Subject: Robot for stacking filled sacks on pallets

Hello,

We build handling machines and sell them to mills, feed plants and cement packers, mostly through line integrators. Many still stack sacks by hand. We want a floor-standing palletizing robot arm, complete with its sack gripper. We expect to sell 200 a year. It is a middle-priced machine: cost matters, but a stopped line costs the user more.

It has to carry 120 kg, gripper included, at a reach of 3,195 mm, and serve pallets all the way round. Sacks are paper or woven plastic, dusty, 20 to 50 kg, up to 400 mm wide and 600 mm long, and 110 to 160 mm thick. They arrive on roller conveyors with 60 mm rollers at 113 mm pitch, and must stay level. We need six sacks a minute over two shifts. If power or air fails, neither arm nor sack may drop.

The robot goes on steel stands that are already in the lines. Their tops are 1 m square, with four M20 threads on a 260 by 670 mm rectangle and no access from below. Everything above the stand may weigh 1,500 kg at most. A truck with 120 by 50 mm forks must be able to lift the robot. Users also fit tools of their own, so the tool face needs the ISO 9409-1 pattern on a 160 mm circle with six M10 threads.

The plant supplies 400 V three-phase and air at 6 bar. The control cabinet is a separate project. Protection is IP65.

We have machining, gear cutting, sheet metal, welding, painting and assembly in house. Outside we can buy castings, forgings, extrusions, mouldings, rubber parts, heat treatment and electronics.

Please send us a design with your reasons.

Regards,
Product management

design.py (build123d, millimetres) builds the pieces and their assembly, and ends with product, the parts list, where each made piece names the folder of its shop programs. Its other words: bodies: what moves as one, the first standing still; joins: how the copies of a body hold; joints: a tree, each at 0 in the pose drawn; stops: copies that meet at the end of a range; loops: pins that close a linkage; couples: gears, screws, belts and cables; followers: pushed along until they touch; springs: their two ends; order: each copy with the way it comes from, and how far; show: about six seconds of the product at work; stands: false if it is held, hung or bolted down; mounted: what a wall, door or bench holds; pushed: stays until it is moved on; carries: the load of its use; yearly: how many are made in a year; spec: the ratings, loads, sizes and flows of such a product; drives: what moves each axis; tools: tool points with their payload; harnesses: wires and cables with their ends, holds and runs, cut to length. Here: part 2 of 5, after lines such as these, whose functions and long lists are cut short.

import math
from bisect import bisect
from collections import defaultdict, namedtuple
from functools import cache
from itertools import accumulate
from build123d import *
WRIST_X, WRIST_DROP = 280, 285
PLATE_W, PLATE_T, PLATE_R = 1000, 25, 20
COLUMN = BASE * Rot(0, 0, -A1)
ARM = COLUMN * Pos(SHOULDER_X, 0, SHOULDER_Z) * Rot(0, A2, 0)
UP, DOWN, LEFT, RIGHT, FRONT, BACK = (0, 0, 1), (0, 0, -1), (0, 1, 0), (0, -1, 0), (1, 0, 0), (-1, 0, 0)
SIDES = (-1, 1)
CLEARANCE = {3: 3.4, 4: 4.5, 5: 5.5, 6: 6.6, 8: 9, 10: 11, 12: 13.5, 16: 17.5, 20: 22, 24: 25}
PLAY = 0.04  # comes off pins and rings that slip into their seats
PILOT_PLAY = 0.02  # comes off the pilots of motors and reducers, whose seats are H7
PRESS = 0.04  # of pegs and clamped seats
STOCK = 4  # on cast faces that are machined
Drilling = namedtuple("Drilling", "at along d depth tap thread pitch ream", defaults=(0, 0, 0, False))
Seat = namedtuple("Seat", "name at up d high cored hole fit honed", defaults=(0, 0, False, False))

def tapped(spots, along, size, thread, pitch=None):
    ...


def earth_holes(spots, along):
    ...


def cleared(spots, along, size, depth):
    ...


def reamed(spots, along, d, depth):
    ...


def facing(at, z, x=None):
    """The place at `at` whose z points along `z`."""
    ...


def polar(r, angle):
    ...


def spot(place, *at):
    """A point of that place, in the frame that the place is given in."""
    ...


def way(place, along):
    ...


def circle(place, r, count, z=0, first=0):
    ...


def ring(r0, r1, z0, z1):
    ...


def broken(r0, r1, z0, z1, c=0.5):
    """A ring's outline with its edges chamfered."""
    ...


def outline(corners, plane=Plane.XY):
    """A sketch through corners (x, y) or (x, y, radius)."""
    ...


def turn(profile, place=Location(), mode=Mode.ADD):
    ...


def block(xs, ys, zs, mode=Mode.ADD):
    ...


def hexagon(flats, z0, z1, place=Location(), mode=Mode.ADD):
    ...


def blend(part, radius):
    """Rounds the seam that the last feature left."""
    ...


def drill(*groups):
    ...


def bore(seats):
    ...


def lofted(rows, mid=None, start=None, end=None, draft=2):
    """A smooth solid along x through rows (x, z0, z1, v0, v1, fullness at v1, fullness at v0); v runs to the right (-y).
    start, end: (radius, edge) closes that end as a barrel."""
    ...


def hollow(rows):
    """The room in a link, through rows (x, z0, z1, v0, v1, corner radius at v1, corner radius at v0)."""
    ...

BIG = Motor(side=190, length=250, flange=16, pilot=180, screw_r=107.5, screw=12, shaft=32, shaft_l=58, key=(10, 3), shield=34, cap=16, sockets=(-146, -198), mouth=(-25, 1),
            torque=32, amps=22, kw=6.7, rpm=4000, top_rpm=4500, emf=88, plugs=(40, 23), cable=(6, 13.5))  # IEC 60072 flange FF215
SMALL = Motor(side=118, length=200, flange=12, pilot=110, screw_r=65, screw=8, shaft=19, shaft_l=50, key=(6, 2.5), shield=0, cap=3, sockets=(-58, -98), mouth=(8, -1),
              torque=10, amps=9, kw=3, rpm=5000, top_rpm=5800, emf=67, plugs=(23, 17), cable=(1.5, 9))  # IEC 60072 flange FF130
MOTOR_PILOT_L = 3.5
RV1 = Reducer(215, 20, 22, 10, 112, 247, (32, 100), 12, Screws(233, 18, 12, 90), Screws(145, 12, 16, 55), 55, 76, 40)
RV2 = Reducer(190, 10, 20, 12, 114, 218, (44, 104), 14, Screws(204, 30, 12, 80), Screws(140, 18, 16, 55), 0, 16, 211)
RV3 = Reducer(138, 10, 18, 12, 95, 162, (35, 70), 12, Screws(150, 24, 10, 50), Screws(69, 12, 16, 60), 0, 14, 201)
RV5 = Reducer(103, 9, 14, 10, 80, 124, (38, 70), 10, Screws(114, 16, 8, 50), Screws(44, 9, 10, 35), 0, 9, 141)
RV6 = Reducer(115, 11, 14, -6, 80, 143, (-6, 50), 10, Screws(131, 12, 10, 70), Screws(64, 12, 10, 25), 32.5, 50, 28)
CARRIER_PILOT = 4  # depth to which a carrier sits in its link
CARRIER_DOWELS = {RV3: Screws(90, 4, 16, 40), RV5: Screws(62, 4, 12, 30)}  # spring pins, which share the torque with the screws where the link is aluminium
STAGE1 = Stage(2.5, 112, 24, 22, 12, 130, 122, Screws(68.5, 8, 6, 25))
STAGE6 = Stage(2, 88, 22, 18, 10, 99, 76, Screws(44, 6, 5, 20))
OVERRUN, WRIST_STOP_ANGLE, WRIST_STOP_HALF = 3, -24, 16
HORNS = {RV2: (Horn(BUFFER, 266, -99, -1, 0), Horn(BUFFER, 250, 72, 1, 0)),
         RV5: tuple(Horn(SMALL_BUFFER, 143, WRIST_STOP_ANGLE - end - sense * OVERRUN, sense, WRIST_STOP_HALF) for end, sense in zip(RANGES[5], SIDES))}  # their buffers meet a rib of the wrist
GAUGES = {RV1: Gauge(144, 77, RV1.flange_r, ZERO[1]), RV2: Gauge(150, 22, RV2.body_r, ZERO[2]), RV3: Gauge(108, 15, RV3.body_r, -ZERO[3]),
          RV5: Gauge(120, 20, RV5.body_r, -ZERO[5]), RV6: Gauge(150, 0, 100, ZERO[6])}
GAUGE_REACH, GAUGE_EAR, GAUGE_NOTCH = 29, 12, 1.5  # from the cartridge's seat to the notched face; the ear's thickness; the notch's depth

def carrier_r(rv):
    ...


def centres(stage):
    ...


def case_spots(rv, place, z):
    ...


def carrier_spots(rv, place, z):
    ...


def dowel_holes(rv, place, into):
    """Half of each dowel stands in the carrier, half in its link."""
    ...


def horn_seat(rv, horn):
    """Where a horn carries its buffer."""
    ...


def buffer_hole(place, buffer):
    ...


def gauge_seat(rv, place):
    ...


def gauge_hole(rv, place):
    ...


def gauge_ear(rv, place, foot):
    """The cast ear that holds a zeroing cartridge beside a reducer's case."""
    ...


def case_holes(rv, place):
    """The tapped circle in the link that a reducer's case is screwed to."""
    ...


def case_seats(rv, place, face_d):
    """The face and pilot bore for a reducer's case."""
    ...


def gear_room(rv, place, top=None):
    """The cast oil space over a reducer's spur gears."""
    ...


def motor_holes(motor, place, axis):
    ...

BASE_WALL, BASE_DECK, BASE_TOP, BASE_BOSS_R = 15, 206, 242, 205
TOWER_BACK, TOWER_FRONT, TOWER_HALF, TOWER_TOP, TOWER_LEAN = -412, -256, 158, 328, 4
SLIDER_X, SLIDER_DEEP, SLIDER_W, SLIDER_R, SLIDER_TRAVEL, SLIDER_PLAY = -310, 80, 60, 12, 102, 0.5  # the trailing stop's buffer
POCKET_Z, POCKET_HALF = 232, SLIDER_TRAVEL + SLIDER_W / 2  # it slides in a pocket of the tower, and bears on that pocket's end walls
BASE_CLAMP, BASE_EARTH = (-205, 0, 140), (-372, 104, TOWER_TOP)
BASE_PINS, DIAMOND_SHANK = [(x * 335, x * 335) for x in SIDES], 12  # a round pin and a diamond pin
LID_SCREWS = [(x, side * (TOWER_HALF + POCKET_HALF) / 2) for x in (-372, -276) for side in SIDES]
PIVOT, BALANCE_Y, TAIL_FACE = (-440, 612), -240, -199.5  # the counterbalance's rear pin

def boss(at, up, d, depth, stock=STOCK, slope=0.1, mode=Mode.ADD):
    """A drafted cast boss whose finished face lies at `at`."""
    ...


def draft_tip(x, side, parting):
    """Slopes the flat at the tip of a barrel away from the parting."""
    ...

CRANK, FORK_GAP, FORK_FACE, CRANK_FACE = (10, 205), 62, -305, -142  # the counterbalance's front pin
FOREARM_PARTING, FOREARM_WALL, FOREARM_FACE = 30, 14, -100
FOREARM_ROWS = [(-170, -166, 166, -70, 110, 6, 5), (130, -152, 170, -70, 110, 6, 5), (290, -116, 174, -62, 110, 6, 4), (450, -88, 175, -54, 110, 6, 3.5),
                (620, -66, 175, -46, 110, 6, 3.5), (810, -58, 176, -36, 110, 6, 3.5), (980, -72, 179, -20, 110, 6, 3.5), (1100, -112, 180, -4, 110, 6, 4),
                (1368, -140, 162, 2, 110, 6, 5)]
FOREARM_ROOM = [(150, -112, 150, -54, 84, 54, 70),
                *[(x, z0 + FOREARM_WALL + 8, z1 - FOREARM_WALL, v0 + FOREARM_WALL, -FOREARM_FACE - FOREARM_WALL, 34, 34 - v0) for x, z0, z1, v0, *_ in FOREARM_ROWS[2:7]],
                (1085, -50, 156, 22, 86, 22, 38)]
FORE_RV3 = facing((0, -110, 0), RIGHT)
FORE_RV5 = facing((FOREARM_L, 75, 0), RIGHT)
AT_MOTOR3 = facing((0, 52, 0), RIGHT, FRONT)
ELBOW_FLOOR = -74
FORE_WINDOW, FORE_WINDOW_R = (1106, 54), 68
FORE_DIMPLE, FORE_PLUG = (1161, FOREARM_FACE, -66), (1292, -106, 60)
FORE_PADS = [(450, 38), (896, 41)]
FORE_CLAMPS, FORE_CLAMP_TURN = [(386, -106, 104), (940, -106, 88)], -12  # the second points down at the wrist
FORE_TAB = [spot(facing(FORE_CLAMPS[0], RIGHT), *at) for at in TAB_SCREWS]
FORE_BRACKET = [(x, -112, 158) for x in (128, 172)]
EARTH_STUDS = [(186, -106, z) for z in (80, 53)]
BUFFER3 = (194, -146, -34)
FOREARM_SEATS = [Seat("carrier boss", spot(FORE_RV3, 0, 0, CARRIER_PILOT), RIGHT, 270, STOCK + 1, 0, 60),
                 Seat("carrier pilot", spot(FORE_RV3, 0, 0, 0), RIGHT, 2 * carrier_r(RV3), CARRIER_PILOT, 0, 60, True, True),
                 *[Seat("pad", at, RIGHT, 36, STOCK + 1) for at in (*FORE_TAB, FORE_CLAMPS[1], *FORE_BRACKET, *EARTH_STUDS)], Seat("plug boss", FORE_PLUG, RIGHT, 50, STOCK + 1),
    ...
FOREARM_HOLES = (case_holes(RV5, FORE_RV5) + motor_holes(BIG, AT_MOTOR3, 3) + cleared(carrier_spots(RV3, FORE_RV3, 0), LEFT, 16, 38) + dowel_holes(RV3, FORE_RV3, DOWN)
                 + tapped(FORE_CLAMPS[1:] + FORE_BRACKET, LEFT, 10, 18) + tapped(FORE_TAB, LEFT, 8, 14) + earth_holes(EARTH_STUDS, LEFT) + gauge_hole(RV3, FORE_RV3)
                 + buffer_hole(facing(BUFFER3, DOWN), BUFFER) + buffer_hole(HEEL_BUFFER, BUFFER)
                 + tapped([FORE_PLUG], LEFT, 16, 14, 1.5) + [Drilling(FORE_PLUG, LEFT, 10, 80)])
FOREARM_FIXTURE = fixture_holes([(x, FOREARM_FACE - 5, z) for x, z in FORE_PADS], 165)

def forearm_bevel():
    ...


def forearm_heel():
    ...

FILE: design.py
@cache
def forearm_outside():
    with BuildPart() as arm:
        add(lofted(FOREARM_ROWS, FOREARM_PARTING, start=(168, 16), end=(146, 14), draft=3))
        for side, row in zip(SIDES, (FOREARM_ROWS[0], FOREARM_ROWS[-1])):
            draft_tip(row[0] - side, side, FOREARM_PARTING)
        split(bisect_by=Plane.XZ.offset(-FOREARM_FACE), keep=Keep.BOTTOM)
        add(forearm_bevel(), mode=Mode.SUBTRACT)
        blend(arm, 14)
        boss(spot(FORE_RV3, 0, 0, CARRIER_PILOT), RIGHT, 256, 40, slope=0.3)
        blend(arm, 8)
        boss(spot(FORE_RV5, 0, 0, RV5.flange[1]), LEFT, 2 * RV5.flange_r + 4, 32, slope=0.04)
        x, y, z = BUFFER3
        extrude(outline([(x - 32, z, 6), (x + 32, z, 6), (x + 30, z + 34, 20), (x, z + 70, 12), (x - 30, z + 34, 20)], Plane.XZ.offset(80)), -y - 80 + 26)  # buffer lug
        fillet(arm.faces().sort_by(Axis.Y)[0].edges(), 5)
        for at in (FORE_CLAMPS[1], *FORE_BRACKET):
            boss(at, RIGHT, 26, -at[1] - FOREARM_PARTING if at in FORE_BRACKET else 16, slope=0.03)
        for at in EARTH_STUDS + FORE_TAB:
            boss(at, RIGHT, 18, 14)
        boss(FORE_PLUG, RIGHT, 40, 24, slope=0.3)
        for x, z in FORE_PADS:
            extrude(outline([(x + a * 25, z + b * 25, 8) for a, b in ((-1, -1), (1, -1), (1, 1), (-1, 1))], Plane.XZ.offset(93)), 12, taper=20)
        turn([(0, -14), (20, -14, 6), (30, 5), (0, 5)], facing(FORE_DIMPLE, RIGHT), Mode.SUBTRACT)
        blend(arm, 4)
        turn([(0, -40), (138, -40), (132, -STOCK, 3), (0, -STOCK)], AT_MOTOR3, Mode.SUBTRACT)
        gear_room(RV5, FORE_RV5, 109)
        turn([(0, 103), (78, 103, 6), (78, 151, 10), (0, 151)], FORE_RV5 * Pos(38, 4), Mode.SUBTRACT)
        add(forearm_heel())
        gauge_ear(RV3, FORE_RV3, -50)
    return arm.part


@cache
def forearm_room():
    with BuildPart() as room:
        add(hollow(FOREARM_ROOM))
        turn([(0, 46), (FORE_WINDOW_R - 3, 46, 12), (FORE_WINDOW_R + 2, 140), (0, 140)], facing((FORE_WINDOW[0], 0, FORE_WINDOW[1]), RIGHT))
        floor = AT_MOTOR3.position.Y - ELBOW_FLOOR - STOCK
        turn([(0, -40), (BIG.pilot / 2 - STOCK, -40), (BIG.pilot / 2 - STOCK, 36), (135, 44, 12), (135, floor, 14), (34, floor), (34, floor + 70), (0, floor + 70)], AT_MOTOR3)
        for span, length in (((-82, -46, 92, 142), 190), ((-72, -30, -64, -20), 48)):
            extrude(outline([(*p, 14) for p in ring(*span)], Plane.YZ.offset(1060)), length)
        extrude(outline([(y, z, 25) for y, z in ((-64, -80), (8, -80), (8, 118), (-64, 118))], Plane.YZ.offset(60)), 120)
    return room.part


@cache
def forearm_casting():
    with BuildPart() as arm:
        add(forearm_outside())
        add(forearm_room(), mode=Mode.SUBTRACT)
    return arm.part


@cache
def make_forearm():
    with BuildPart() as arm:
        add(forearm_casting())
        bore(FOREARM_SEATS)
        drill(FOREARM_HOLES + FOREARM_FIXTURE)
    return arm.part


# ---------------------------------------------------------------- wrist housing
FLANGE_T = 24
AT_RV6 = Pos(WRIST_X, 0, FLANGE_T - WRIST_DROP)
WRIST_RV5 = facing((0, 75, 0), RIGHT)
DRUM_R, DRUM_Z, NOSE_ANGLE = 149, (FLANGE_T - WRIST_DROP + RV6.flange[1], -116), 50.5  # the flanks of the nose leave the drum at that angle
NOSE = {DRUM_Z[0] + 2: 42, DRUM_Z[1]: centres(STAGE6)}  # how far ahead of axis 6 it is centred, at two heights
NECK_HUB_R, NECK_PARTING, NECK_FACE, SKIRT_R, CRADLE_R = 134, 66, 50, 120, 174  # the hub's skirt covers reducer 5; the forearm's head turns in the cradle
# The neck sweeps from the drum's belly up to the hub on axis 5: rows of (z, back, front, y at the left and at the right, fullness to the left and to the right)
NECK_ROWS = [(DRUM_Z[0] + 9, -12, 384, 124, -96, 3, 2), (-178, -28, 388, 130, -102, 3, 2), (-150, -48, 340, 130, -88, 3, 2), (-116, -74, 244, 124, -14, 3, 2),
             (-70, -106, 206, 118, -10, 3.2, 2.6), (0, -NECK_HUB_R, 160, 117, -10, 3.5, 3), (50, -124, 129, 117, -10, 3.6, 3),
             *[(z, -x, x, left, -10, full, full) for angle, left, full in ((42, 117, 3.4), (58, 115, 3), (72, 111, 2.7), (83, 100, 2.4)) for x, z in [polar(NECK_HUB_R, angle)]]]
NECK_POCKETS = {(-46, 60): [(50, -140, 8), (50, -172, 10), (128, -180, 16), (130, -124, 12), (100, -104, 8)],
                (34, 102): [(8, -136, 8), (22, -172, 10), (134, -182, 16), (146, -136, 20), (186, -122, 8), (178, -99, 8), (112, -80, 8), (72, -120, 60)]}  # cored from the cradle, between two y
WRIST_DECK = -112
AT_MOTOR5 = facing((0, 115, 0), RIGHT, UP)
AT_MOTOR6 = facing((WRIST_X + centres(STAGE6), 0, WRIST_DECK), DOWN, BACK)
WRIST_BRACKET = [(228, -152, z) for z in (-136, -180)]
MAST_X = 328
MAST_SCREWS = [(MAST_X, y, WRIST_DECK) for y in (-112, -86)]
WRIST_PLUG = (318, 78, WRIST_DECK)  # oil filler
SEAL6_D, SEAL6_W = 85, 10
WRIST_EARTH = (278, -104, WRIST_DECK)
AT_UNION, UNION_SCREWS = Pos(WRIST_X, 0, WRIST_DECK), circle(Location(), 54, 4, 0, 45)
WRIST_STOP = [(*p, 6) for p in ring(RV5.flange_r + 5, 192, -WRIST_STOP_HALF, WRIST_STOP_HALF)]  # the rib that the buffers of axis 5 meet
AT_WRIST_STOP = WRIST_RV5 * Rot(0, 0, WRIST_STOP_ANGLE)
WRIST_LUG, WRIST_SPARE = [(*p, 8) for p in ring(410, 453, -160, -132)], (298, -148, -130)  # on the nose; a spare thread for the tool's conduit
WRIST_SEATS = [*case_seats(RV6, AT_RV6, 2 * RV6.flange_r + 4),
               Seat("motor face", spot(AT_MOTOR6, 0, 0, 0), UP, 164, STOCK + 1, 0, 50),
               Seat("motor pilot", spot(AT_MOTOR6, 0, 0, 5), UP, SMALL.pilot, 5, 0, 50, True, True),
               Seat("seal face", (WRIST_X, 0, WRIST_DECK), UP, 134, STOCK + 1, 0, 64), Seat("earth pad", WRIST_EARTH, UP, 28, STOCK + 1),
               Seat("seal seat", (WRIST_X, 0, WRIST_DECK - SEAL6_W), UP, SEAL6_D, SEAL6_W, 64, 64, True),
               *[Seat("mast pad", at, UP, 30, STOCK + 1) for at in MAST_SCREWS], Seat("plug boss", WRIST_PLUG, UP, 38, STOCK + 1),
               Seat("carrier boss", spot(WRIST_RV5, 0, 0, CARRIER_PILOT), RIGHT, 200, STOCK + 1, 0, 40),
               Seat("carrier pilot", spot(WRIST_RV5, 0, 0, 0), RIGHT, 2 * carrier_r(RV5), CARRIER_PILOT, 0, 40, True, True),
               *[Seat("bracket pad", at, RIGHT, 38, STOCK + 1) for at in WRIST_BRACKET],
               Seat("motor face", spot(AT_MOTOR5, 0, 0, 0), LEFT, 170, STOCK + 1, 0, SMALL.pilot - 14),
               Seat("motor pilot", spot(AT_MOTOR5, 0, 0, 20), LEFT, SMALL.pilot, 20, SMALL.pilot - 14, 40, True, True)]
WRIST_HOLES = (case_holes(RV6, AT_RV6) + motor_holes(SMALL, AT_MOTOR6, 6) + motor_holes(SMALL, AT_MOTOR5, 5) + cleared(carrier_spots(RV5, WRIST_RV5, 0), LEFT, 10, 20)
               + dowel_holes(RV5, WRIST_RV5, DOWN) + tapped(WRIST_BRACKET, LEFT, 10, 18) + tapped(MAST_SCREWS, DOWN, 8, 14)
               + tapped([WRIST_PLUG], DOWN, 16, 14, 1.5) + [Drilling(WRIST_PLUG, DOWN, 10, 32)] + gauge_hole(RV5, WRIST_RV5)
               + earth_holes([WRIST_EARTH], DOWN) + tapped([spot(AT_UNION, *at) for at in UNION_SCREWS], DOWN, 5, 15)
               + tapped([WRIST_SPARE], LEFT, 8, 12))


@cache
def wrist_drum():
    with BuildPart() as drum:
        for z, ahead in NOSE.items():
            nose_r = DRUM_R - polar(ahead, NOSE_ANGLE)[0]
            (ax, ay), (bx, by) = polar(DRUM_R, NOSE_ANGLE), polar(nose_r, NOSE_ANGLE)
            with BuildSketch(Plane((WRIST_X, 0, z))):
                with BuildLine():
                    ThreePointArc((ax, ay), (-DRUM_R, 0), (ax, -ay))
                    Line((ax, -ay), (ahead + bx, -by))
                    ThreePointArc((ahead + bx, -by), (ahead + nose_r, 0), (ahead + bx, by))
                    Line((ahead + bx, by), (ax, ay))
                make_face()
        loft(ruled=True)
        fillet(drum.edges().filter_by(Plane.XY), 7)
    return drum.part


@cache
def wrist_neck():
    with BuildPart() as neck:
        rows = [(z, -front, -back, -left, -right, to_right, to_left) for z, back, front, left, right, to_left, to_right in NECK_ROWS]
        add(lofted(rows, -NECK_PARTING).rotate(Axis.Y, -90))
        fillet(neck.faces().sort_by(Axis.Z)[0].edges(), 12)
    return neck.part


def neck_pocket(span, corners):
    with BuildPart() as pocket:
        extrude(outline(corners, Plane.XZ.offset(-span[1])), span[1] - span[0])
        fillet(pocket.edges().filter_by(Plane.XZ), 6)
    return pocket.part


@cache
def wrist_rib():
    with BuildPart() as rib:
        extrude(outline(WRIST_STOP), RV5.flange[1])
        fillet(rib.edges().filter_by(Plane.XY), 3)
    return rib.part.moved(AT_WRIST_STOP)


@cache
def wrist_casting():
    with BuildPart() as wrist:
        add(wrist_drum())
        add(wrist_neck())
        blend(wrist, 16)
        face = WRIST_RV5.position.Y - NECK_FACE
        turn([(0, face), (CRADLE_R - 1, face, 8), (CRADLE_R + 4, 200), (0, 200)], WRIST_RV5, Mode.SUBTRACT)
        blend(wrist, 4)
        turn([(0, 0), (SKIRT_R - 1, 0, 5), (SKIRT_R, face), (0, face)], WRIST_RV5, Mode.SUBTRACT)
        add([neck_pocket(*pocket) for pocket in NECK_POCKETS.items()], mode=Mode.SUBTRACT)
        boss(spot(AT_RV6, 0, 0, RV6.flange[1]), DOWN, 2 * RV6.flange_r, 12, slope=0.03)
        boss(spot(AT_MOTOR6, 0, 0, 0), UP, 154, 14, slope=0.03)
        boss((WRIST_X, 0, WRIST_DECK), UP, 126, 14, STOCK - 1)
        boss(WRIST_EARTH, UP, 20, 12)
        add(wrist_rib())
        extrude(-outline(WRIST_LUG, Plane.XZ), 60, taper=2)
        gauge_ear(RV5, WRIST_RV5, -12)
        turn([(0, 0), (15, 0), (24, 8), (0, 8)], gauge_seat(RV5, WRIST_RV5), Mode.SUBTRACT)
        boss(spot(WRIST_RV5, 0, 0, CARRIER_PILOT), RIGHT, 190, 14)
        boss(spot(AT_MOTOR5, 0, 0, 0), LEFT, 160, 14)
        for at in WRIST_BRACKET:
            boss(at, RIGHT, 28, 26)
        for at in MAST_SCREWS:
            boss(at, UP, 22, 12)
        boss(WRIST_PLUG, UP, 30, 12)
        gear_room(RV6, AT_RV6, STAGE6.z + STAGE6.width + 4)
        turn([(0, -20), (31, -20), (30, 55, 3), (0, 55)], AT_MOTOR6, Mode.SUBTRACT)
        turn(ring(0, 36, 100, 200), AT_RV6, Mode.SUBTRACT)
        turn([(0, -20), (SMALL.pilot / 2 - STOCK, -20), (SMALL.pilot / 2 - STOCK - 1, 20 - STOCK, 3), (24, 20 - STOCK), (24, 70), (0, 70)], AT_MOTOR5, Mode.SUBTRACT)
    return wrist.part


@cache
def make_wrist_housing():
    with BuildPart() as wrist:
        add(wrist_casting())
        bore(WRIST_SEATS)
        drill(WRIST_HOLES)
    return wrist.part


# ---------------------------------------------------------------- standard parts
HEADS = {3: (5.5, 2.5), 4: (7, 3), 5: (8.5, 4), 6: (10, 5), 8: (13, 6), 10: (16, 8), 12: (18, 10), 16: (24, 14)}  # ISO 4762: head, key
CORD, CONTACT_T = 3, 1.2


def shank(size, length):
    return [(0, -length), (size / 2 - 0.6, -length), (size / 2, 0.6 - length), (size / 2, 0)]


@cache
def make_cap_screw(size, length):
    head, key = HEADS[size]
    with BuildPart() as screw:
        turn([*shank(size, length), (head / 2, 0), (head / 2, 0.9 * size), (head / 2 - 0.09 * size, size), (0, size)])
        hexagon(key, 0.45 * size, size, mode=Mode.SUBTRACT)
    return screw.part


@cache
def make_set_screw(size, length):
    with BuildPart() as screw:
        turn([*shank(size, length), (0, 0)])
        hexagon(size / 2, -size / 2, 0, mode=Mode.SUBTRACT)
    return screw.part


def hexagon_head(flats, high):
    hexagon(flats, 0, high)
    turn([(0, 0), (flats / 2, 0), (0.6 * flats, 0.08 * flats), (0.6 * flats, high - 0.08 * flats), (flats / 2, high), (0, high)], mode=Mode.INTERSECT)


@cache
def make_anchor_screw():
    with BuildPart() as screw:
        hexagon_head(36, 15)
        turn([*shank(24, 55), (0, 0)])
    return screw.part


@cache
def make_nut(size, flats, high):
    with BuildPart() as nut:
        hexagon_head(flats, high)
        turn(ring(0, size / 2, 0, high), mode=Mode.SUBTRACT)
    return nut.part


@cache
def make_ring(bore_d, outside, width):
    """Washers, bushes, bearing rings and seals."""
    with BuildPart() as part:
        turn(broken(bore_d / 2, outside / 2, 0, width, 0.3))
    return part.part


@cache
def make_dowel(d, length):
    with BuildPart() as dowel:
        turn(broken(0, d / 2, 0, length, d / 10))
    return dowel.part


@cache
def make_diamond_pin(d, length):
    """After DIN 6321 C. Its head bears only along y, so the distance to the round pin need not match."""
    shank, shoulder = (DIAMOND_SHANK + PRESS) / 2, PLATE_T - 2
    with BuildPart() as pin:
        turn([(0, 0), (shank - 1, 0), (shank, 1), (shank, shoulder), (d / 2, shoulder), (d / 2, length - 2), (d / 2 - 2, length), (0, length)])
        for side in SIDES:
            relief = [(side * x * d, y * d) for x, y in ((0.1, -0.52), (0.38, 0), (0.1, 0.52), (0.6, 0.52), (0.6, -0.52))]
            extrude(outline(relief, Plane.XY.offset(shoulder)), length, dir=UP, mode=Mode.SUBTRACT)
    return pin.part


@cache
def make_spring_pin(d, length):
    """ISO 8752, drawn as it sits in its hole."""
    with BuildPart() as pin:
        turn([*broken(0, d / 2, 0, length, d / 10)[:4], (0.31 * d, length), (0.31 * d, 0)])
        block((0, d), (-d / 16, d / 16), (0, length), Mode.SUBTRACT)
    return pin.part


@cache
def make_clevis_clip():
    with BuildPart() as clip:
        turn(ring(4.5, 9.25, 0, 1.1))
        block((0, 10), (-3.8, 3.8), (0, 1.1), Mode.SUBTRACT)
    return clip.part


@cache
def make_anchor_stud():
    with BuildPart() as stud:
        turn(broken(0, 12, -160, 0, 0.6))
    return stud.part


@cache
def make_o_ring(bore_d):
    with BuildPart() as part:
        Torus((bore_d + CORD) / 2, CORD / 2)
    return part.part


def lip_seal(r0, r1, z0, z1):
    return [(r1, z0), (r1, z1), (r0, z1), (r0, z0 + 2), (r0 + 2.5, z0 + 2), (r0 + 2.5, z1 - 2.5), (r1 - 2.5, z1 - 2.5), (r1 - 2.5, z0)]


@cache
def make_shaft_seal(shaft, outside, width):
    with BuildPart() as seal:
        turn(lip_seal(shaft / 2, outside / 2, 0, width))
    return seal.part


@cache
def make_screw_plug():
    with BuildPart() as plug:
        turn([*shank(16, 11), (10.5, 0), (10.5, 3), (0, 3)])
        hexagon(8, -4, 3, mode=Mode.SUBTRACT)
    return plug.part


@cache
def make_rupture_disc():
    """A screw plug, bored up to a thin disc under its key socket."""
    with BuildPart() as plug:
        add(make_screw_plug())
        turn(ring(0, 3, -11, -4.5), mode=Mode.SUBTRACT)
    return plug.part


@cache
def make_buffer(b):
    with BuildPart() as buffer:
        turn([*shank(b.stud, b.stud_l), (b.d / 2, 0), (b.d / 2, b.high, b.d / 8), (0, b.high)])
    return buffer.part


@cache
def make_gauge_cartridge():
    """Its pin is drawn at rest, 1 short of the notched face."""
    with BuildPart() as cartridge:
        hexagon(12, 0, 5)
        turn([(0, 1 - GAUGE_REACH), (1.5, 2.5 - GAUGE_REACH), (1.5, -20), (3, -20), (3, -8), *shank(8, 8)[1:], (5.5, 0), (5.5, 13, 1.5), (0, 13)])
    return cartridge.part


@cache
def make_contact_washer():
    with BuildPart() as washer:
        turn(ring(3.2, 7, 0, CONTACT_T))
        with PolarLocations(7, 12):
            Box(3, 1, 4 * CONTACT_T, mode=Mode.SUBTRACT)
    return washer.part


# ---------------------------------------------------------------- servomotors, bought whole
MotorRoom = namedtuple("MotorRoom", "r journal bearing_r bearing_w front stator brake rear resolver")


def motor_room(m):
    journal, at = m.shaft / 2 + 1.5, lambda *shares: tuple(-round(m.length * s) for s in shares)
    width = round(m.length * 0.07)
    return MotorRoom(round(0.4 * m.side), journal, 2 * journal, width, -4 - width, at(0.62, 0.16), at(0.76, 0.65), at(0.85)[0], at(0.96, 0.87))


def socket_mouth(m, k):
    return m.side / 2 + max(m.plugs[k] / 2 + 10, 20), m.mouth[0], m.sockets[k]


@cache
def make_motor_housing(m):
    room, half = motor_room(m), m.side / 2
    notch = polar(m.screw_r, 45)[0] - HEADS[m.screw][0] / 2 - 3
    quarters = lambda corners: [(*spot(Rot(0, 0, 90 * k), *c[:2], 0)[:2], *c[2:]) for k in range(4) for c in corners]
    with BuildPart() as housing:
        extrude(outline(quarters([(half - 0.5, notch, 2), (notch, notch, 10), (notch, half - 0.5, 2)])), m.shield - m.length)  # a socket extension runs down each corner to its screw
        if m.shield:
            turn([(0, 0), (1.08 * half, 0), (1.08 * half, m.shield - m.length, 12), (0, m.shield - m.length)], mode=Mode.INTERSECT)
            turn([(0, m.shield - m.length), (half - 5, m.shield - m.length), (half - 5, -m.length, m.shield - 4), (0, -m.length)])
        else:
            chamfer(housing.faces().sort_by(Axis.Z)[0].edges(), 1.5)
        extrude(outline(quarters([(half, 0.82 * half), (0.82 * half, half)])), -m.flange)
        turn(broken(0, (m.pilot - PILOT_PLAY) / 2, -2, MOTOR_PILOT_L))
        turn(broken(0, 0.28 * m.side, -m.length - m.cap, 4 - m.length, 2))  # resolver cap
        for k in (0, 1):  # angled sockets: power with brake, resolver
            x, y, z = socket_mouth(m, k)
            r = m.plugs[k] / 2
            foot, wide = y - (r + 16) * m.mouth[1], r + 1.5
            block((half - 2, half + 4), (foot - wide, foot + wide), (z - wide, z + wide))
            block((half - 16, half), (max(foot - wide, -notch + 1), min(foot + wide, notch - 1)), (z - wide, z + wide))
            turn(ring(0, r - 2, half, x), facing((0, foot, z), FRONT))
            turn([(0, 0), (r, 0), (r, -2 * r - 18, r / 2), (0, -2 * r - 18)], facing((x, y, z), (0, m.mouth[1], 0)))
        shield = room.rear + room.bearing_w
        turn([(0, 10), (room.journal + 0.5, 10), (room.journal + 0.5, -4), (room.bearing_r, -4), (room.bearing_r, room.front), (room.r, room.front), (room.r, shield),
              (room.bearing_r, shield), (room.bearing_r, room.resolver[0] - 2), (0, room.resolver[0] - 2)], mode=Mode.SUBTRACT)
        drill(cleared(circle(Location(), m.screw_r, 4, 0, 45), DOWN, m.screw, m.flange))
    return housing.part


@cache
def make_motor_stator(m):
    room = motor_room(m)
    (z0, z1), gap = room.stator, 0.58 * room.r
    with BuildPart() as stator:
        turn(ring(gap, room.r, z0 + 14, z1 - 14))
        turn([(r, z, 4) for r, z in ring(gap + 2, room.r - 4, z0, z1)])  # end windings
    return stator.part


@cache
def make_motor_rotor(m):
    room = motor_room(m)
    with BuildPart() as rotor:
        turn(broken(0, m.shaft / 2 - 0.01, -5, m.shaft_l, 1))
        turn(ring(0, room.journal, room.resolver[0], 0))
        turn(ring(0, 0.58 * room.r - 1, room.stator[0] + 14, room.stator[1] - 14))  # magnets
        turn(ring(0, room.journal + 3, room.rear + room.bearing_w, room.front))
        turn(ring(0, room.r - 10, room.brake[0] + 4.2, room.brake[0] + 7.8))  # brake disc
        block((0, m.shaft / 2 + m.key[1]), (-m.key[0] / 2, m.key[0] / 2), (12, m.shaft_l - 4))
    return rotor.part


@cache
def make_motor_bearing(m):
    room = motor_room(m)
    return make_ring(2 * room.journal + PLAY, 2 * room.bearing_r, room.bearing_w)


@cache
def make_motor_brake(m):
    room = motor_room(m)
    with BuildPart() as brake:
        turn(ring(room.journal + 5, room.r, *room.brake))
        turn(ring(0, room.r - 8, room.brake[0] + 4, room.brake[0] + 8), mode=Mode.SUBTRACT)
    return brake.part


@cache
def make_motor_resolver(m):
    room = motor_room(m)
    with BuildPart() as resolver:
        turn(broken(room.journal + 0.5, room.bearing_r, *room.resolver, 2))
    return resolver.part


def keyway(m, z0, z1):
    block((0, m.shaft / 2 + m.key[1] + 0.3), (-m.key[0] / 2 - 0.01, m.key[0] / 2 + 0.01), (z0, z1), Mode.SUBTRACT)  # DIN 6885


# ---------------------------------------------------------------- cycloidal reducers, bought whole
SEAL_W, INPUT_ROOM = 7, 0.5  # an input gear runs in its motor's bearings, with that much room all round in the carrier
NOTCH_W, NOTCH_DEEP, NOTCH_HIGH = 36, 20, 40  # in the ring of reducer 1
OIL_PORTS = {RV1: (140,), RV2: (12, 156), RV3: (60, 180), RV5: (180,), RV6: (120,)}  # angles of drain and filler; axes 1, 5 and 6 are filled through their links
INPUT_SEALS, INPUT_SEAL_Z = {RV2: (48, 62), RV3: (28, 47), RV5: (35, 47)}, {RV2: 1, RV3: 28, RV5: 1}  # they keep the oil from the motors


def reducer_levels(rv):
    """Where the lower main bearing begins, and the room between the carrier's two flanges."""
    seat = max(rv.start, CARRIER_PILOT + 1) + SEAL_W + 1
    return seat, rv.length - rv.race, seat + rv.race


def crank_r(rv):
    return (rv.shaft_r + carrier_r(rv)) / 2 + (2 if rv.hollow_r else 0)


def crank_d(rv):
    return round(0.3 * (carrier_r(rv) - rv.shaft_r))


def case_port(rv, angle):
    return facing((*polar(rv.flange_r - 3, angle), rv.flange[1] - 15), (*polar(1, angle), 0), UP)


def o_ring_bores(rv):
    """In the upper face of the case's flange, and in the carrier's face."""
    return 2 * rv.body_r + 3, 2 * carrier_r(rv) - 14


def o_ring_groove(bore_d, z0, z1):
    turn(ring(bore_d / 2 - 0.5, bore_d / 2 + CORD + 0.5, z0, z1), mode=Mode.SUBTRACT)


@cache
def make_reducer_case(rv):
    s, (z0, z1) = rv.case_screws, rv.flange
    with BuildPart() as case:
        turn(broken(rv.body_r - rv.wall, rv.body_r - PILOT_PLAY / 2, rv.start, rv.length, 1))
        turn(broken(rv.body_r - 4, rv.flange_r, z0, z1, 1.5))
        if rv is RV1:
            for k in range(s.count):
                corners = [(rv.flange_r - NOTCH_DEEP, 4 - NOTCH_W / 2, 6), (rv.flange_r + 2, -NOTCH_W / 2), (rv.flange_r + 2, NOTCH_W / 2), (rv.flange_r - NOTCH_DEEP, NOTCH_W / 2 - 4, 6)]
                extrude(outline(corners, Plane.XY.offset(z0)).rotate(Axis.Z, 360 * k / s.count), NOTCH_HIGH, mode=Mode.SUBTRACT)
        for horn in HORNS.get(rv, ()):
            d, back, root = horn.buffer.d, horn.short + horn.buffer.high, rv.flange_r - 3
            corners = [(math.sqrt(root ** 2 - back ** 2), back), (horn.r + d / 2 + 3, back, 2), (horn.r + d / 2 + 3, back + d / 2, d / 2), polar(root, 42)]
            extrude(outline([(u, -horn.sense * v, *r) for u, v, *r in corners], Plane.XY.offset(z1)).rotate(Axis.Z, horn.angle), -d - 2)
        g = GAUGES[rv]
        if rv is RV6:  # this case holds the cartridge, and the tool flange has the notch
            turn([(0, -GAUGE_REACH), (3.2, -GAUGE_REACH), (3.2, 0), (10, 0), (10, 20), (0, 20)], gauge_seat(rv, Location()), Mode.SUBTRACT)
        else:
            notch = [(g.r - GAUGE_NOTCH, 0), (g.r + 1, -GAUGE_NOTCH - 1), (g.r + 1, GAUGE_NOTCH + 1)]
            extrude(outline(notch, Plane.XY.offset(g.z)).rotate(Axis.Z, g.angle + g.notch), 4, both=True, mode=Mode.SUBTRACT)
        o_ring_groove(o_ring_bores(rv)[0], z1 - 0.8 * CORD, z1)
        drill(cleared(case_spots(rv, Location(), z0), UP, s.size, z1 - z0))
        for angle in OIL_PORTS[rv]:
            turn(ring(0, 12, 0, 5), case_port(rv, angle), Mode.SUBTRACT)
        drill(case_threads(rv), [Drilling(h.at, h.along, 8, rv.flange_r - rv.body_r + rv.wall) for h in oil_threads(rv)])
    return case.part


def oil_threads(rv):
    return [h for angle in OIL_PORTS[rv] for h in tapped([spot(case_port(rv, angle), 0, 0, 0)], way(case_port(rv, angle), DOWN), 16, 14, 1.5)]


def case_threads(rv):
    return oil_threads(rv) + gauge_hole(rv, Location()) * (rv is RV6) + [h for horn in HORNS.get(rv, ()) for h in buffer_hole(horn_seat(rv, horn), horn.buffer)]


@cache
def make_reducer_carrier(rv):
    (seat, top, low), r = reducer_levels(rv), carrier_r(rv)
    with BuildPart() as carrier:
        turn(broken(rv.hollow_r or rv.shaft_r + INPUT_ROOM, r - PILOT_PLAY / 2, 0, low, 1))
        turn(broken(rv.shaft_r + (7 if rv.hollow_r else INPUT_ROOM), r - PILOT_PLAY / 2, top, rv.length, 1))
        for at in circle(Location(), crank_r(rv), 3, 0, 60):  # pillars through the discs
            turn(ring(0, 0.7 * crank_d(rv), low, top), Pos(at))
        for at in circle(Location(), crank_r(rv), 3):
            turn(ring(0, crank_d(rv) / 2, low - 2, rv.length), Pos(at), Mode.SUBTRACT)
        if rv.hollow_r:
            turn(ring(0, rv.shaft_r + 7, low - 9, low), mode=Mode.SUBTRACT)
            turn(ring(0, rv.hollow_r + TUBE_COLLAR[0] + 0.2, 0, TUBE_COLLAR[1]), mode=Mode.SUBTRACT)
        else:
            turn(ring(0, rv.shaft_r + 9.5, 0, low - 3), mode=Mode.SUBTRACT)
            turn(ring(0, INPUT_SEALS[rv][1] / 2, 0, INPUT_SEAL_Z[rv] + SEAL_W), mode=Mode.SUBTRACT)
        if rv in CARRIER_DOWELS:
            drill(dowel_holes(rv, Location(), UP))
        o_ring_groove(o_ring_bores(rv)[1], 0, 0.8 * CORD)
        drill(carrier_threads(rv))
    return carrier.part


def carrier_threads(rv):
    return tapped(carrier_spots(rv, Location(), 0), UP, rv.carrier_screws.size, 16 if rv is RV6 else round(1.75 * rv.carrier_screws.size))


@cache
def make_reducer_bearing(rv):
    """One of the two preloaded angular-contact bearings that carry the joint."""
    return make_ring(2 * carrier_r(rv) - PILOT_PLAY, 2 * (rv.body_r - rv.wall) - PLAY, rv.race)


@cache
def make_reducer_seal(rv):
    return make_shaft_seal(2 * carrier_r(rv), 2 * (rv.body_r - rv.wall), SEAL_W)


@cache
def make_reducer_disc(rv):
    """A cycloid disc, drawn about the reducer's axis and 1 off centre; the second is the same, turned over."""
    _, top, low = reducer_levels(rv)
    half = (top - low) / 4 - 0.4
    with BuildPart() as disc:
        turn(ring(rv.shaft_r + 3, rv.body_r - rv.wall - 1.3, -half, half), Pos(0, 1, 0))
        for first, r in ((0, crank_d(rv) / 2), (60, 0.7 * crank_d(rv) + 2.5)):
            for at in circle(Location(), crank_r(rv), 3, 0, first):
                turn(ring(0, r, -half, half), Pos(at), Mode.SUBTRACT)
    return disc.part


@cache
def make_reducer_crank(rv):
    """An eccentric shaft with its spur gear."""
    with BuildPart() as crank:
        turn(ring(0, crank_d(rv) / 2, reducer_levels(rv)[2] - 2, rv.length + 2))
        turn(broken(0, crank_r(rv) - rv.shaft_r - 0.3, rv.length + 1, rv.length + 1 + rv.gear))
    return crank.part


def wheel_threads(stage):
    return tapped(circle(Location(), stage.screws.r, stage.screws.count, stage.z), DOWN, stage.screws.size, stage.screws.length - stage.web + 2)


@cache
def make_centre_gear(rv, stage):
    """The hollow input of reducers 1 and 6."""
    with BuildPart() as gear:
        turn(broken(rv.hollow_r + 2, rv.shaft_r, reducer_levels(rv)[2] - 8, stage.z))
        turn(ring(rv.hollow_r + 2, rv.shaft_r + 1.5, reducer_levels(rv)[2] - 0.95, rv.length - 8.05))  # shoulders between its bearings
        turn(broken(rv.hollow_r + 2, (stage.bore - PLAY) / 2, stage.z - 2, stage.z + stage.web - 1))
        drill(wheel_threads(stage))
    return gear.part


@cache
def make_centre_bearing(rv):
    return make_ring(2 * rv.shaft_r + PLAY, 2 * rv.shaft_r + 14, 8)


@cache
def make_input_gear(rv, m, gap):
    """The pinion shaft of reducers 2, 3 and 5; its sleeve takes the shaft of a motor that stands `gap` off the carrier."""
    with BuildPart() as gear:
        turn(broken(0, rv.shaft_r, -gap + 10, rv.length + 1 + rv.gear))
        turn(broken(0, m.shaft / 2 + 8, -gap + 8, m.shaft_l - gap + 8))
        turn(broken(0, m.shaft / 2 + SLEEVE_COLLAR, -gap + 9, SET_SCREW_Z - gap + 7))
        turn(ring(0, m.shaft / 2, -gap, m.shaft_l - gap + 1), mode=Mode.SUBTRACT)
        keyway(m, -gap, m.shaft_l - gap + 1)
        drill(sleeve_threads(m, gap))
    return gear.part


def sleeve_threads(m, gap):
    return tapped([(m.shaft / 2 + SLEEVE_COLLAR, 0, SET_SCREW_Z - gap)], BACK, 6, SLEEVE_COLLAR)


# ---------------------------------------------------------------- spur stages, guard tubes and tool flange
BACKLASH = 0.12  # no machine here grinds flanks, so the teeth alone are hardened, by induction, and stay as hobbed
TUBE_COLLAR, TUBE_PLAY = (4, 4), 0.12  # retaining compound fills the play and seals it
PINION_Z = {STAGE1: (8, 32, 58), STAGE6: (8, 29, 51)}  # hub from, teeth from, teeth to: along the motor's shaft
PINION_HUB = {STAGE1: 52, STAGE6: 39}
SET_SCREW_Z, SLEEVE_COLLAR = 20, 9.5
TUBE_L, TUBE_BORE = {RV1: 194, RV6: 156}, {RV1: 102, RV6: 60}
FLANGE_D, FLANGE_CIRCLE, FLANGE_CENTRING = 2 * GAUGES[RV6].r, 160, (100, 8)  # ISO 9409-1-160-6-M10
FLANGE_SCREWS, FLANGE_PIN = circle(Location(), FLANGE_CIRCLE / 2, 6), (*polar(FLANGE_CIRCLE / 2, 30), 0)
FLANGE_SEAT = 11
FLANGE_SEATS = [Seat("counterbore", at, DOWN, 18, FLANGE_SEAT) for at in carrier_spots(RV6, Location(), FLANGE_SEAT)]
FLANGE_HOLES = tapped(FLANGE_SCREWS, UP, 10, 15) + reamed([FLANGE_PIN], UP, 10, 12) + cleared(carrier_spots(RV6, Location(), 0), UP, 10, FLANGE_T)
FLANGE_NOTCH = [Drilling((*polar(FLANGE_D / 2, angle), FLANGE_T), (*polar(-1, angle), 0), 4, 0.3) for angle in [GAUGES[RV6].angle + GAUGES[RV6].notch]]  # a cone for the zeroing pin


def toothed(module, teeth):
    """An involute outline of 20 degrees with a tooth on x."""
    pitch = module * teeth / 2
    base, tip, root = pitch * math.cos(math.radians(20)), pitch + module, pitch - 1.25 * module
    involute = lambda r: math.degrees(math.tan(a := math.acos(min(base / r, 1))) - a)
    half = lambda r: math.degrees((math.pi * module / 2 - BACKLASH) / (2 * pitch)) + involute(pitch) - involute(r)
    radii, edges = [root + (tip - root) * k / 6 for k in range(7)], []
    for k in range(teeth):
        at = 360 * k / teeth
        rise, fall = ([polar(r, at + side * half(r)) for r in radii] for side in SIDES)
        edges += [Edge.make_spline([Vector(p) for p in rise]), Edge.make_three_point_arc(rise[-1], polar(tip, at), fall[-1]), Edge.make_spline([Vector(p) for p in fall[::-1]]),
                  Edge.make_three_point_arc(fall[0], polar(root, at + 180 / teeth), polar(root, at + 360 / teeth - half(root)))]
    return Face(Wire(edges))


def wheel_holes(stage):
    return cleared(circle(Location(), stage.screws.r, stage.screws.count), UP, stage.screws.size, stage.web)


def wheel_profile(stage):
    """The turned blank: rim first, then dish and bore."""
    r, dish, tip = stage.bore / 2, stage.module * (stage.wheel / 2 - 6), stage.module * (stage.wheel / 2 + 1)
    return [(tip, 0), (tip, stage.width), (dish, stage.width), (dish, stage.web + 2), (dish - 2, stage.web), (r, stage.web), (r, 0.5), (r + 0.5, 0)]


def spur_wheel(stage):
    with BuildPart() as wheel:
        extrude(toothed(stage.module, stage.wheel), stage.width)
        turn([(0, 0), (0, stage.width), *wheel_profile(stage)[2:]], mode=Mode.SUBTRACT)
        drill(wheel_holes(stage))
    return wheel.part


@cache
def make_wheel_a1():
    return spur_wheel(STAGE1)


@cache
def make_wheel_a6():
    return spur_wheel(STAGE6)


def pinion_holes(stage):
    return tapped([(PINION_HUB[stage] / 2, 0, SET_SCREW_Z)], BACK, 6, 11)


def pinion_profile(stage, m):
    """The turned blank: hub, rim, bore."""
    (hub, z0, z1), hub_r, tip, r = PINION_Z[stage], PINION_HUB[stage] / 2, stage.module * (stage.pinion / 2 + 1), m.shaft / 2
    return [(hub_r - 1, hub), (hub_r, hub + 1), (hub_r, z0), (tip, z0), (tip, z1), (r, z1), (r, hub + 0.5), (r + 0.5, hub)]


def spur_pinion(stage, m):
    (hub, z0, z1), profile = PINION_Z[stage], pinion_profile(stage, m)
    with BuildPart() as pinion:
        extrude(Pos(0, 0, z0) * toothed(stage.module, stage.pinion), z1 - z0)
        turn([(0, z0), (0, hub), *profile[:3]])
        turn([(0, hub), (0, z1), *profile[5:]], mode=Mode.SUBTRACT)
        keyway(m, hub, z1)
        drill(pinion_holes(stage))
    return pinion.part


@cache
def make_pinion_a1():
    return spur_pinion(STAGE1, BIG)


@cache
def make_pinion_a6():
    return spur_pinion(STAGE6, SMALL)


def guard_tube_profile(rv):
    r, inside, (collar, high), length = rv.hollow_r, TUBE_BORE[rv] / 2, TUBE_COLLAR, TUBE_L[rv]
    return [(inside + 1, 0), (r + collar, 0), (r + collar, high), (r - TUBE_PLAY / 2, high), (r - TUBE_PLAY / 2, length - 2),
            (r - 0.7, length), (inside + 1, length), (inside, length - 1), (inside, 1)]


def guard_tube(rv):
    with BuildPart() as tube:
        turn(guard_tube_profile(rv))
    return tube.part


@cache
def make_guard_tube_a1():
    return guard_tube(RV1)


@cache
def make_guard_tube_a6():
    return guard_tube(RV6)


def tool_flange_profile():
    r, (centring, deep), pilot, top, inside = FLANGE_D / 2, FLANGE_CENTRING, carrier_r(RV6), FLANGE_T + CARRIER_PILOT, TUBE_BORE[RV6] / 2
    return [(centring / 2 + 1, 0), (r - 1, 0), (r, 1), (r, top - 1), (r - 1, top), (pilot + 0.5, top), (pilot, top - 0.5), (pilot, FLANGE_T), (inside, FLANGE_T),
            (inside, deep + 2), (inside + 2, deep), (centring / 2, deep), (centring / 2, 1)]

@cache
def make_tool_flange():
    with BuildPart() as flange:
        turn(tool_flange_profile())
        drill(FLANGE_HOLES + FLANGE_NOTCH)
        bore(FLANGE_SEATS)
    return flange.part


# ---------------------------------------------------------------- trailing stop of axis 1
DOG_Z, DOG_T, DOG_HIGH = BASE_TOP - CARRIER_PILOT + RV1.flange[0], 16, 42
DOG_NOSE = [(238, -34), (322, -34, 22), (322, 34, 22), (238, 34)]
DOG_R, DOG_SPAN, DOG_ROOT_R = (219, 249), 35, 40  # the nose blends into the arc
DOG_HOLES = cleared([(*polar(RV1.case_screws.r, a), DOG_T) for a in (-30, -10, 10, 30)], DOWN, 12, DOG_T)
SLIDER_HIGH, LID_T = TOWER_TOP - POCKET_Z - 1, 8
LID = [(-388, -TOWER_HALF, 12), (-260, -TOWER_HALF, 8), (-260, TOWER_HALF, 8), (-388, TOWER_HALF, 12),
       *[(x, BASE_EARTH[1] + y, 4) for x, y in ((-388, 20), (-356, 20), (-356, -20), (-388, -20))]]


@cache
def dog_casting():
    (r0, r1), foot, top = DOG_R, Plane.XY.offset(-STOCK), DOG_T + STOCK
    with BuildPart() as dog:
        turn([(r0, -STOCK), (r1, -STOCK), (r1 - 1, top), (r0 + 1, top)])
        extrude(outline([(0, 0), polar(400, -DOG_SPAN), polar(400, DOG_SPAN)], foot), DOG_HIGH, taper=2, mode=Mode.INTERSECT)
        extrude(outline(DOG_NOSE, foot), DOG_HIGH + STOCK, taper=2)
        fillet([e for e in dog.edges(Select.NEW) if 0 < e.center().Z < DOG_T], DOG_ROOT_R)
        turn([(0, top), (r1 + 3, top, 3), (r1 + 4, DOG_HIGH), (0, DOG_HIGH)], mode=Mode.SUBTRACT)
    return dog.part


@cache
def make_stop_dog():
    with BuildPart() as dog:
        add(dog_casting())
        split(bisect_by=Plane.XY)
        turn(ring(0, DOG_R[1] + 1, DOG_T, DOG_HIGH), mode=Mode.SUBTRACT)
        drill(DOG_HOLES)
    return dog.part


@cache
def make_stop_slider():
    with BuildPart() as slider:
        with BuildSketch():
            RectangleRounded(SLIDER_DEEP, SLIDER_W, SLIDER_R)
        extrude(amount=SLIDER_HIGH)
    return slider.part


def lid_outline():
    return pierced(outline(LID), [(p, CLEARANCE[8]) for p in LID_SCREWS])


@cache
def make_stop_lid():
    with BuildPart() as lid:
        extrude(lid_outline(), LID_T, dir=UP)
    return lid.part


# ---------------------------------------------------------------- counterbalance: bore 60 and rod 35 pull 34 kN at 180 bar
CRANK_AT = spot(COLUMN.inverse() * ARM, CRANK[0], 0, CRANK[1])
BALANCE_L = math.hypot(CRANK_AT[0] - PIVOT[0], CRANK_AT[2] - PIVOT[1])
BALANCE = COLUMN * facing((PIVOT[0], BALANCE_Y, PIVOT[1]), (CRANK_AT[0] - PIVOT[0], 0, CRANK_AT[2] - PIVOT[1]), LEFT)  # x to the left, y up, z along the rod
# Both eyes swing on sealed roller bearings. The rear one is spherical: it follows the tilt of its overhung pin and locates the cylinder; the front one floats on its pin
Eye = namedtuple("Eye", "d width neck flat bearing")  # bearing: bore, outside, width
REAR_EYE, ROD_EYE = Eye(120, 80, 80, 62, (50, 90, 28)), Eye(112, 56, 46, 68, (40, 68, 38))
BALANCE_BORE, BALANCE_ROD, BARREL_D = 60, 35, 75  # bore and rod
MANIFOLD_Z, MANIFOLD_T, MANIFOLD_R, MANIFOLD_EAR, BARREL_SOCKET = 355, 45, 54, (24, 146), 8
ACCUMULATOR_Y, GALLERY_Z = 114, 22
GAUGE_PORT, FILL_PORT = (-MANIFOLD_EAR[0], 76, GALLERY_Z), (-MANIFOLD_EAR[0], -70, GALLERY_Z)
GLAND_T, GLAND_SPIGOT, GLAND_SCREWS = 22, 14, circle(Location(), 42, 6)
PISTON_BACK, PISTON_T, ROD_THREAD = 480, 30, (24, 2, 29)  # from the rod eye to the piston, whose seal stays short of the galleries when the arm squeezes its buffer
BREATHER_Z = 74
REAR_PIN_L, FRONT_PIN_L, CAP_D, CAP_T, CAP_SCREWS = 137, 126, 108, 8, circle(Location(), 15, 4, 0, 45)
CAP_Z = REAR_EYE.width + 1  # from the tail's face
COLLAR_D, COLLAR_L = 58, (CAP_Z - REAR_EYE.bearing[2]) / 2  # the pin's collar and a sleeve under the cap clamp the inner ring
MANIFOLD_HOLES = (tapped([(x, y, MANIFOLD_T) for x, y, _ in GLAND_SCREWS], DOWN, 8, 15)
                  + tapped([(0, side * ACCUMULATOR_Y, 0) for side in SIDES], UP, 16, 15, 1.5) + tapped([GAUGE_PORT, FILL_PORT], FRONT, 12, 17, 1.5)
                  + [h for side in SIDES for h in tapped([(0, side * MANIFOLD_EAR[1], GALLERY_Z)], (0, -side, 0), 16, 14, 1.5)])
MANIFOLD_SEATS = [Seat("bore", (0, 0, 0), UP, BALANCE_BORE, MANIFOLD_T, fit=True), Seat("socket", (0, 0, BARREL_SOCKET), DOWN, BARREL_D + 0.3, BARREL_SOCKET, BALANCE_BORE, BALANCE_BORE)]
GALLERIES = [Drilling((0, side * MANIFOLD_EAR[1], GALLERY_Z), (0, -side, 0), 12, MANIFOLD_EAR[1] - 27) for side in SIDES]
BARREL_L = MANIFOLD_Z + BARREL_SOCKET - REAR_EYE.flat
BARREL_BEVEL = 6  # a butt weld to the rear eye fills it, and is dressed flush
BARREL_PROFILE = [(BARREL_D / 2 - BARREL_BEVEL, 0), (BARREL_D / 2, BARREL_BEVEL), (BARREL_D / 2, BARREL_L), (BALANCE_BORE / 2, BARREL_L), (BALANCE_BORE / 2, 0)]
BARREL_HOLES = tapped([(0, BARREL_D / 2, BREATHER_Z - REAR_EYE.flat)], RIGHT, 8, 11, 1)
ROD_EYE_HOLES = tapped([(ROD_EYE.flat, 0, ROD_EYE.width / 2)], BACK, ROD_THREAD[0], 42, ROD_THREAD[1])
NIPPLE_HOLE = tapped([(0, REAR_EYE.d / 2, REAR_EYE.width / 2)], RIGHT, 6, 18)  # it meets the grease groove of the bearing
ROD_L = PISTON_BACK - ROD_EYE.flat


def eye_outline(eye):
    with BuildSketch() as sketch:
        Circle(eye.d / 2)
        Rectangle(eye.flat, eye.neck, align=(Align.MIN, Align.CENTER))
        fillet([v for v in sketch.vertices() if 1 < v.X < eye.flat - 1 and abs(v.Y) > 1], 12)
        fillet(sketch.vertices().group_by(Axis.X)[-1], 3)
    return sketch.face()


def eye_seats(eye):
    _, outside, wide = eye.bearing
    shoulder, through = (eye.width - wide) / 2, outside - 8
    return [Seat("bore", (0, 0, 0), UP, through, eye.width), Seat("bearing seat", (0, 0, shoulder), UP, outside - PRESS / 2, eye.width - shoulder, through, through, True)]


def balance_eye(eye):
    with BuildPart() as part:
        extrude(eye_outline(eye), eye.width, dir=UP)
        bore(eye_seats(eye))
        drill(ROD_EYE_HOLES if eye is ROD_EYE else NIPPLE_HOLE)
    return part.part


def make_eye_bearing(eye, outer):
    """One ring; the rollers and seals count with the outer one."""
    inside, outside, wide = eye.bearing
    return make_ring(inside + 10.06, outside, wide) if outer else make_ring(inside, inside + 10, wide)


@cache
def make_grease_nipple():
    with BuildPart() as nipple:
        hexagon(7, 0, 3)
        turn([*shank(6, 5), (2, 0), (2, 6), (3.3, 8, 1), (2, 11), (0, 11)])
    return nipple.part


@cache
def make_balance_rear_eye():
    return balance_eye(REAR_EYE)


@cache
def make_balance_rod_eye():
    return balance_eye(ROD_EYE)


@cache
def make_balance_barrel():
    with BuildPart() as tube:
        turn(BARREL_PROFILE)
        drill(BARREL_HOLES)
    return tube.part


def manifold_outline():
    with BuildSketch() as sketch:
        RectangleRounded(2 * MANIFOLD_EAR[0], 2 * MANIFOLD_EAR[1], 8)
        Circle(MANIFOLD_R)
        fillet([v for v in sketch.vertices() if 1 < abs(v.Y) < MANIFOLD_R], 12)
    return sketch.face()


@cache
def make_balance_manifold():
    with BuildPart() as manifold:
        extrude(manifold_outline(), MANIFOLD_T, dir=UP)
        bore(MANIFOLD_SEATS)
        drill(MANIFOLD_HOLES, GALLERIES)
    return manifold.part


GUIDE_GAP, GUIDE_T, GUIDE_W, GUIDE_SLIT = 0.2, 1.5, 9.5, 3  # rod and piston ride on PTFE strips, and their metal keeps that gap
GLAND_R = BALANCE_ROD / 2 + GUIDE_GAP
GLAND_PROFILE = [(GLAND_R + 1, -GLAND_SPIGOT), (29, -GLAND_SPIGOT), (29.98, 2 - GLAND_SPIGOT), (29.98, 0), (52, 0), (52, GLAND_T - 1), (51, GLAND_T), (GLAND_R + 1, GLAND_T),
                 (GLAND_R, GLAND_T - 1), (GLAND_R, 1 - GLAND_SPIGOT)]
Cup = namedtuple("Cup", "inside outside high z")  # a polyurethane U-ring; its groove begins at z and is 1 longer
PISTON_CUP, ROD_CUP, WIPER = Cup(50, BALANCE_BORE, 7, 18), Cup(BALANCE_ROD, 43, 6, 1), Cup(BALANCE_ROD, 41, 4, 14)
LIP = 0.4  # by which each free lip stands over
GLAND_O_RING, GLAND_HOLES = ring(27.6, 31, -9, -5), cleared(GLAND_SCREWS, UP, 8, GLAND_T)
GLAND_GROOVES = {"guide strip": ring(17, BALANCE_ROD / 2 + GUIDE_T, -11.5, GUIDE_W - 11.3),
                 **{name: ring(17, cup.outside / 2, cup.z, cup.z + cup.high + 1) for name, cup in (("rod seal", ROD_CUP), ("wiper", WIPER))}}
PISTON_RECESS = [(13.5, PISTON_T), (13, PISTON_T - 0.5), (13, PISTON_T - 4), (ROD_THREAD[0] / 2, PISTON_T - 4)]  # squeezes an O-ring in the rod's relief, which seals the thread
PISTON_PROFILE = [*broken(0, BALANCE_BORE / 2 - GUIDE_GAP, 0, PISTON_T, 1)[:4], *PISTON_RECESS, (ROD_THREAD[0] / 2, 1), (ROD_THREAD[0] / 2 + 1, 0)]
PISTON_GROOVES = {"guide strip": ring(BALANCE_BORE / 2 - GUIDE_T, 31, 3, GUIDE_W + 3.2), "seal": ring(PISTON_CUP.inside / 2, 31, PISTON_CUP.z, PISTON_CUP.z + PISTON_CUP.high + 1)}


@cache
def make_cup(cup):
    """Its heel stands on z = 0 and its lips open upward; the piston's is stretched by 2 % into its groove."""
    r0, r1, h = cup.inside / 2 - 0.5 * (cup is PISTON_CUP), cup.outside / 2, cup.high
    with BuildPart() as seal:
        turn([(r0, 0), (r1, 0), (r1, h / 2), (r1 + LIP, h - 0.6), (r1 - 0.8, h), ((r0 + r1) / 2, h / 2), (r0 + 0.8, h), (r0 - LIP, h - 0.6), (r0, h / 2)])
    return seal.part


@cache
def make_guide_strip(inside, outside):
    with BuildPart() as strip:
        turn(ring(inside / 2, outside / 2, 0, GUIDE_W))
        block((0, outside), (-GUIDE_SLIT / 2, GUIDE_SLIT / 2), (0, GUIDE_W), Mode.SUBTRACT)
    return strip.part


@cache
def make_balance_gland():
    with BuildPart() as gland:
        turn(GLAND_PROFILE)
        for groove in (GLAND_O_RING, *GLAND_GROOVES.values()):
            turn(groove, mode=Mode.SUBTRACT)
        drill(GLAND_HOLES)
    return gland.part


@cache
def make_balance_piston():
    with BuildPart() as piston:
        turn(PISTON_PROFILE)
        for groove in PISTON_GROOVES.values():
            turn(groove, mode=Mode.SUBTRACT)
    return piston.part


ROD_RELIEF = (10.5, 4)
ROD_END = [(BALANCE_ROD / 2, -1), (BALANCE_ROD / 2 - 1, 0), (ROD_THREAD[0] / 2, 0), *broken(0, ROD_THREAD[0] / 2, 0, ROD_THREAD[2], 1.5)[2:5]]
ROD_PROFILE = [(r, -z) for r, z in ROD_END[::-1]] + [(r, ROD_L + z) for r, z in ROD_END]
ROD_RELIEFS = [ring(ROD_RELIEF[0], BALANCE_ROD / 2, z, z + ROD_RELIEF[1]) for z in (-ROD_RELIEF[1], ROD_L)]


@cache
def make_balance_rod():
    with BuildPart() as rod:
        turn(ROD_PROFILE)
        for relief in ROD_RELIEFS:
            turn(relief, mode=Mode.SUBTRACT)
    return rod.part


REAR_JOURNAL, FRONT_JOURNAL, REAR_SHANK = REAR_EYE.bearing[0] / 2 - 0.01, ROD_EYE.bearing[0] / 2 - 0.01, 25.045  # ground radii; the shank is 0.09 tight in the column
REAR_PIN_PROFILE = [(0, -REAR_PIN_L), (24, -REAR_PIN_L), (REAR_SHANK, 2 - REAR_PIN_L), (REAR_SHANK, -CAP_Z), (COLLAR_D / 2, -CAP_Z), (COLLAR_D / 2, COLLAR_L - CAP_Z),
                    (REAR_JOURNAL, COLLAR_L - CAP_Z), (REAR_JOURNAL, -2), (23.5, -0.5), (0, -0.5)]
REAR_PIN_HOLES = tapped([(x, y, REAR_PIN_PROFILE[-1][1]) for x, y, _ in CAP_SCREWS], DOWN, 8, 15)
FRONT_PIN_PROFILE = [(0, -FRONT_PIN_L), (19, -FRONT_PIN_L), (FRONT_JOURNAL, 3 - FRONT_PIN_L), (FRONT_JOURNAL, 0), (24.5, 0), (24.5, 5), (23.5, 6), (0, 6)]
FRONT_PIN_GROOVE, FRONT_PIN_HOLES = ring(18, 21, -116.5, -107.5), tapped([(0, 0, 6)], DOWN, 10, 18)  # for its set screw and for a puller
CAP_PROFILE = [(0, 0), (CAP_D / 2, 0), (CAP_D / 2, CAP_T - 3), (CAP_D / 2 - 3, CAP_T), (0, CAP_T)]
CAP_HOLES = cleared(CAP_SCREWS, UP, 8, CAP_T)
PIN_SLEEVE_PROFILE = broken(REAR_EYE.bearing[0] / 2 + 0.1, COLLAR_D / 2, 0, COLLAR_L)
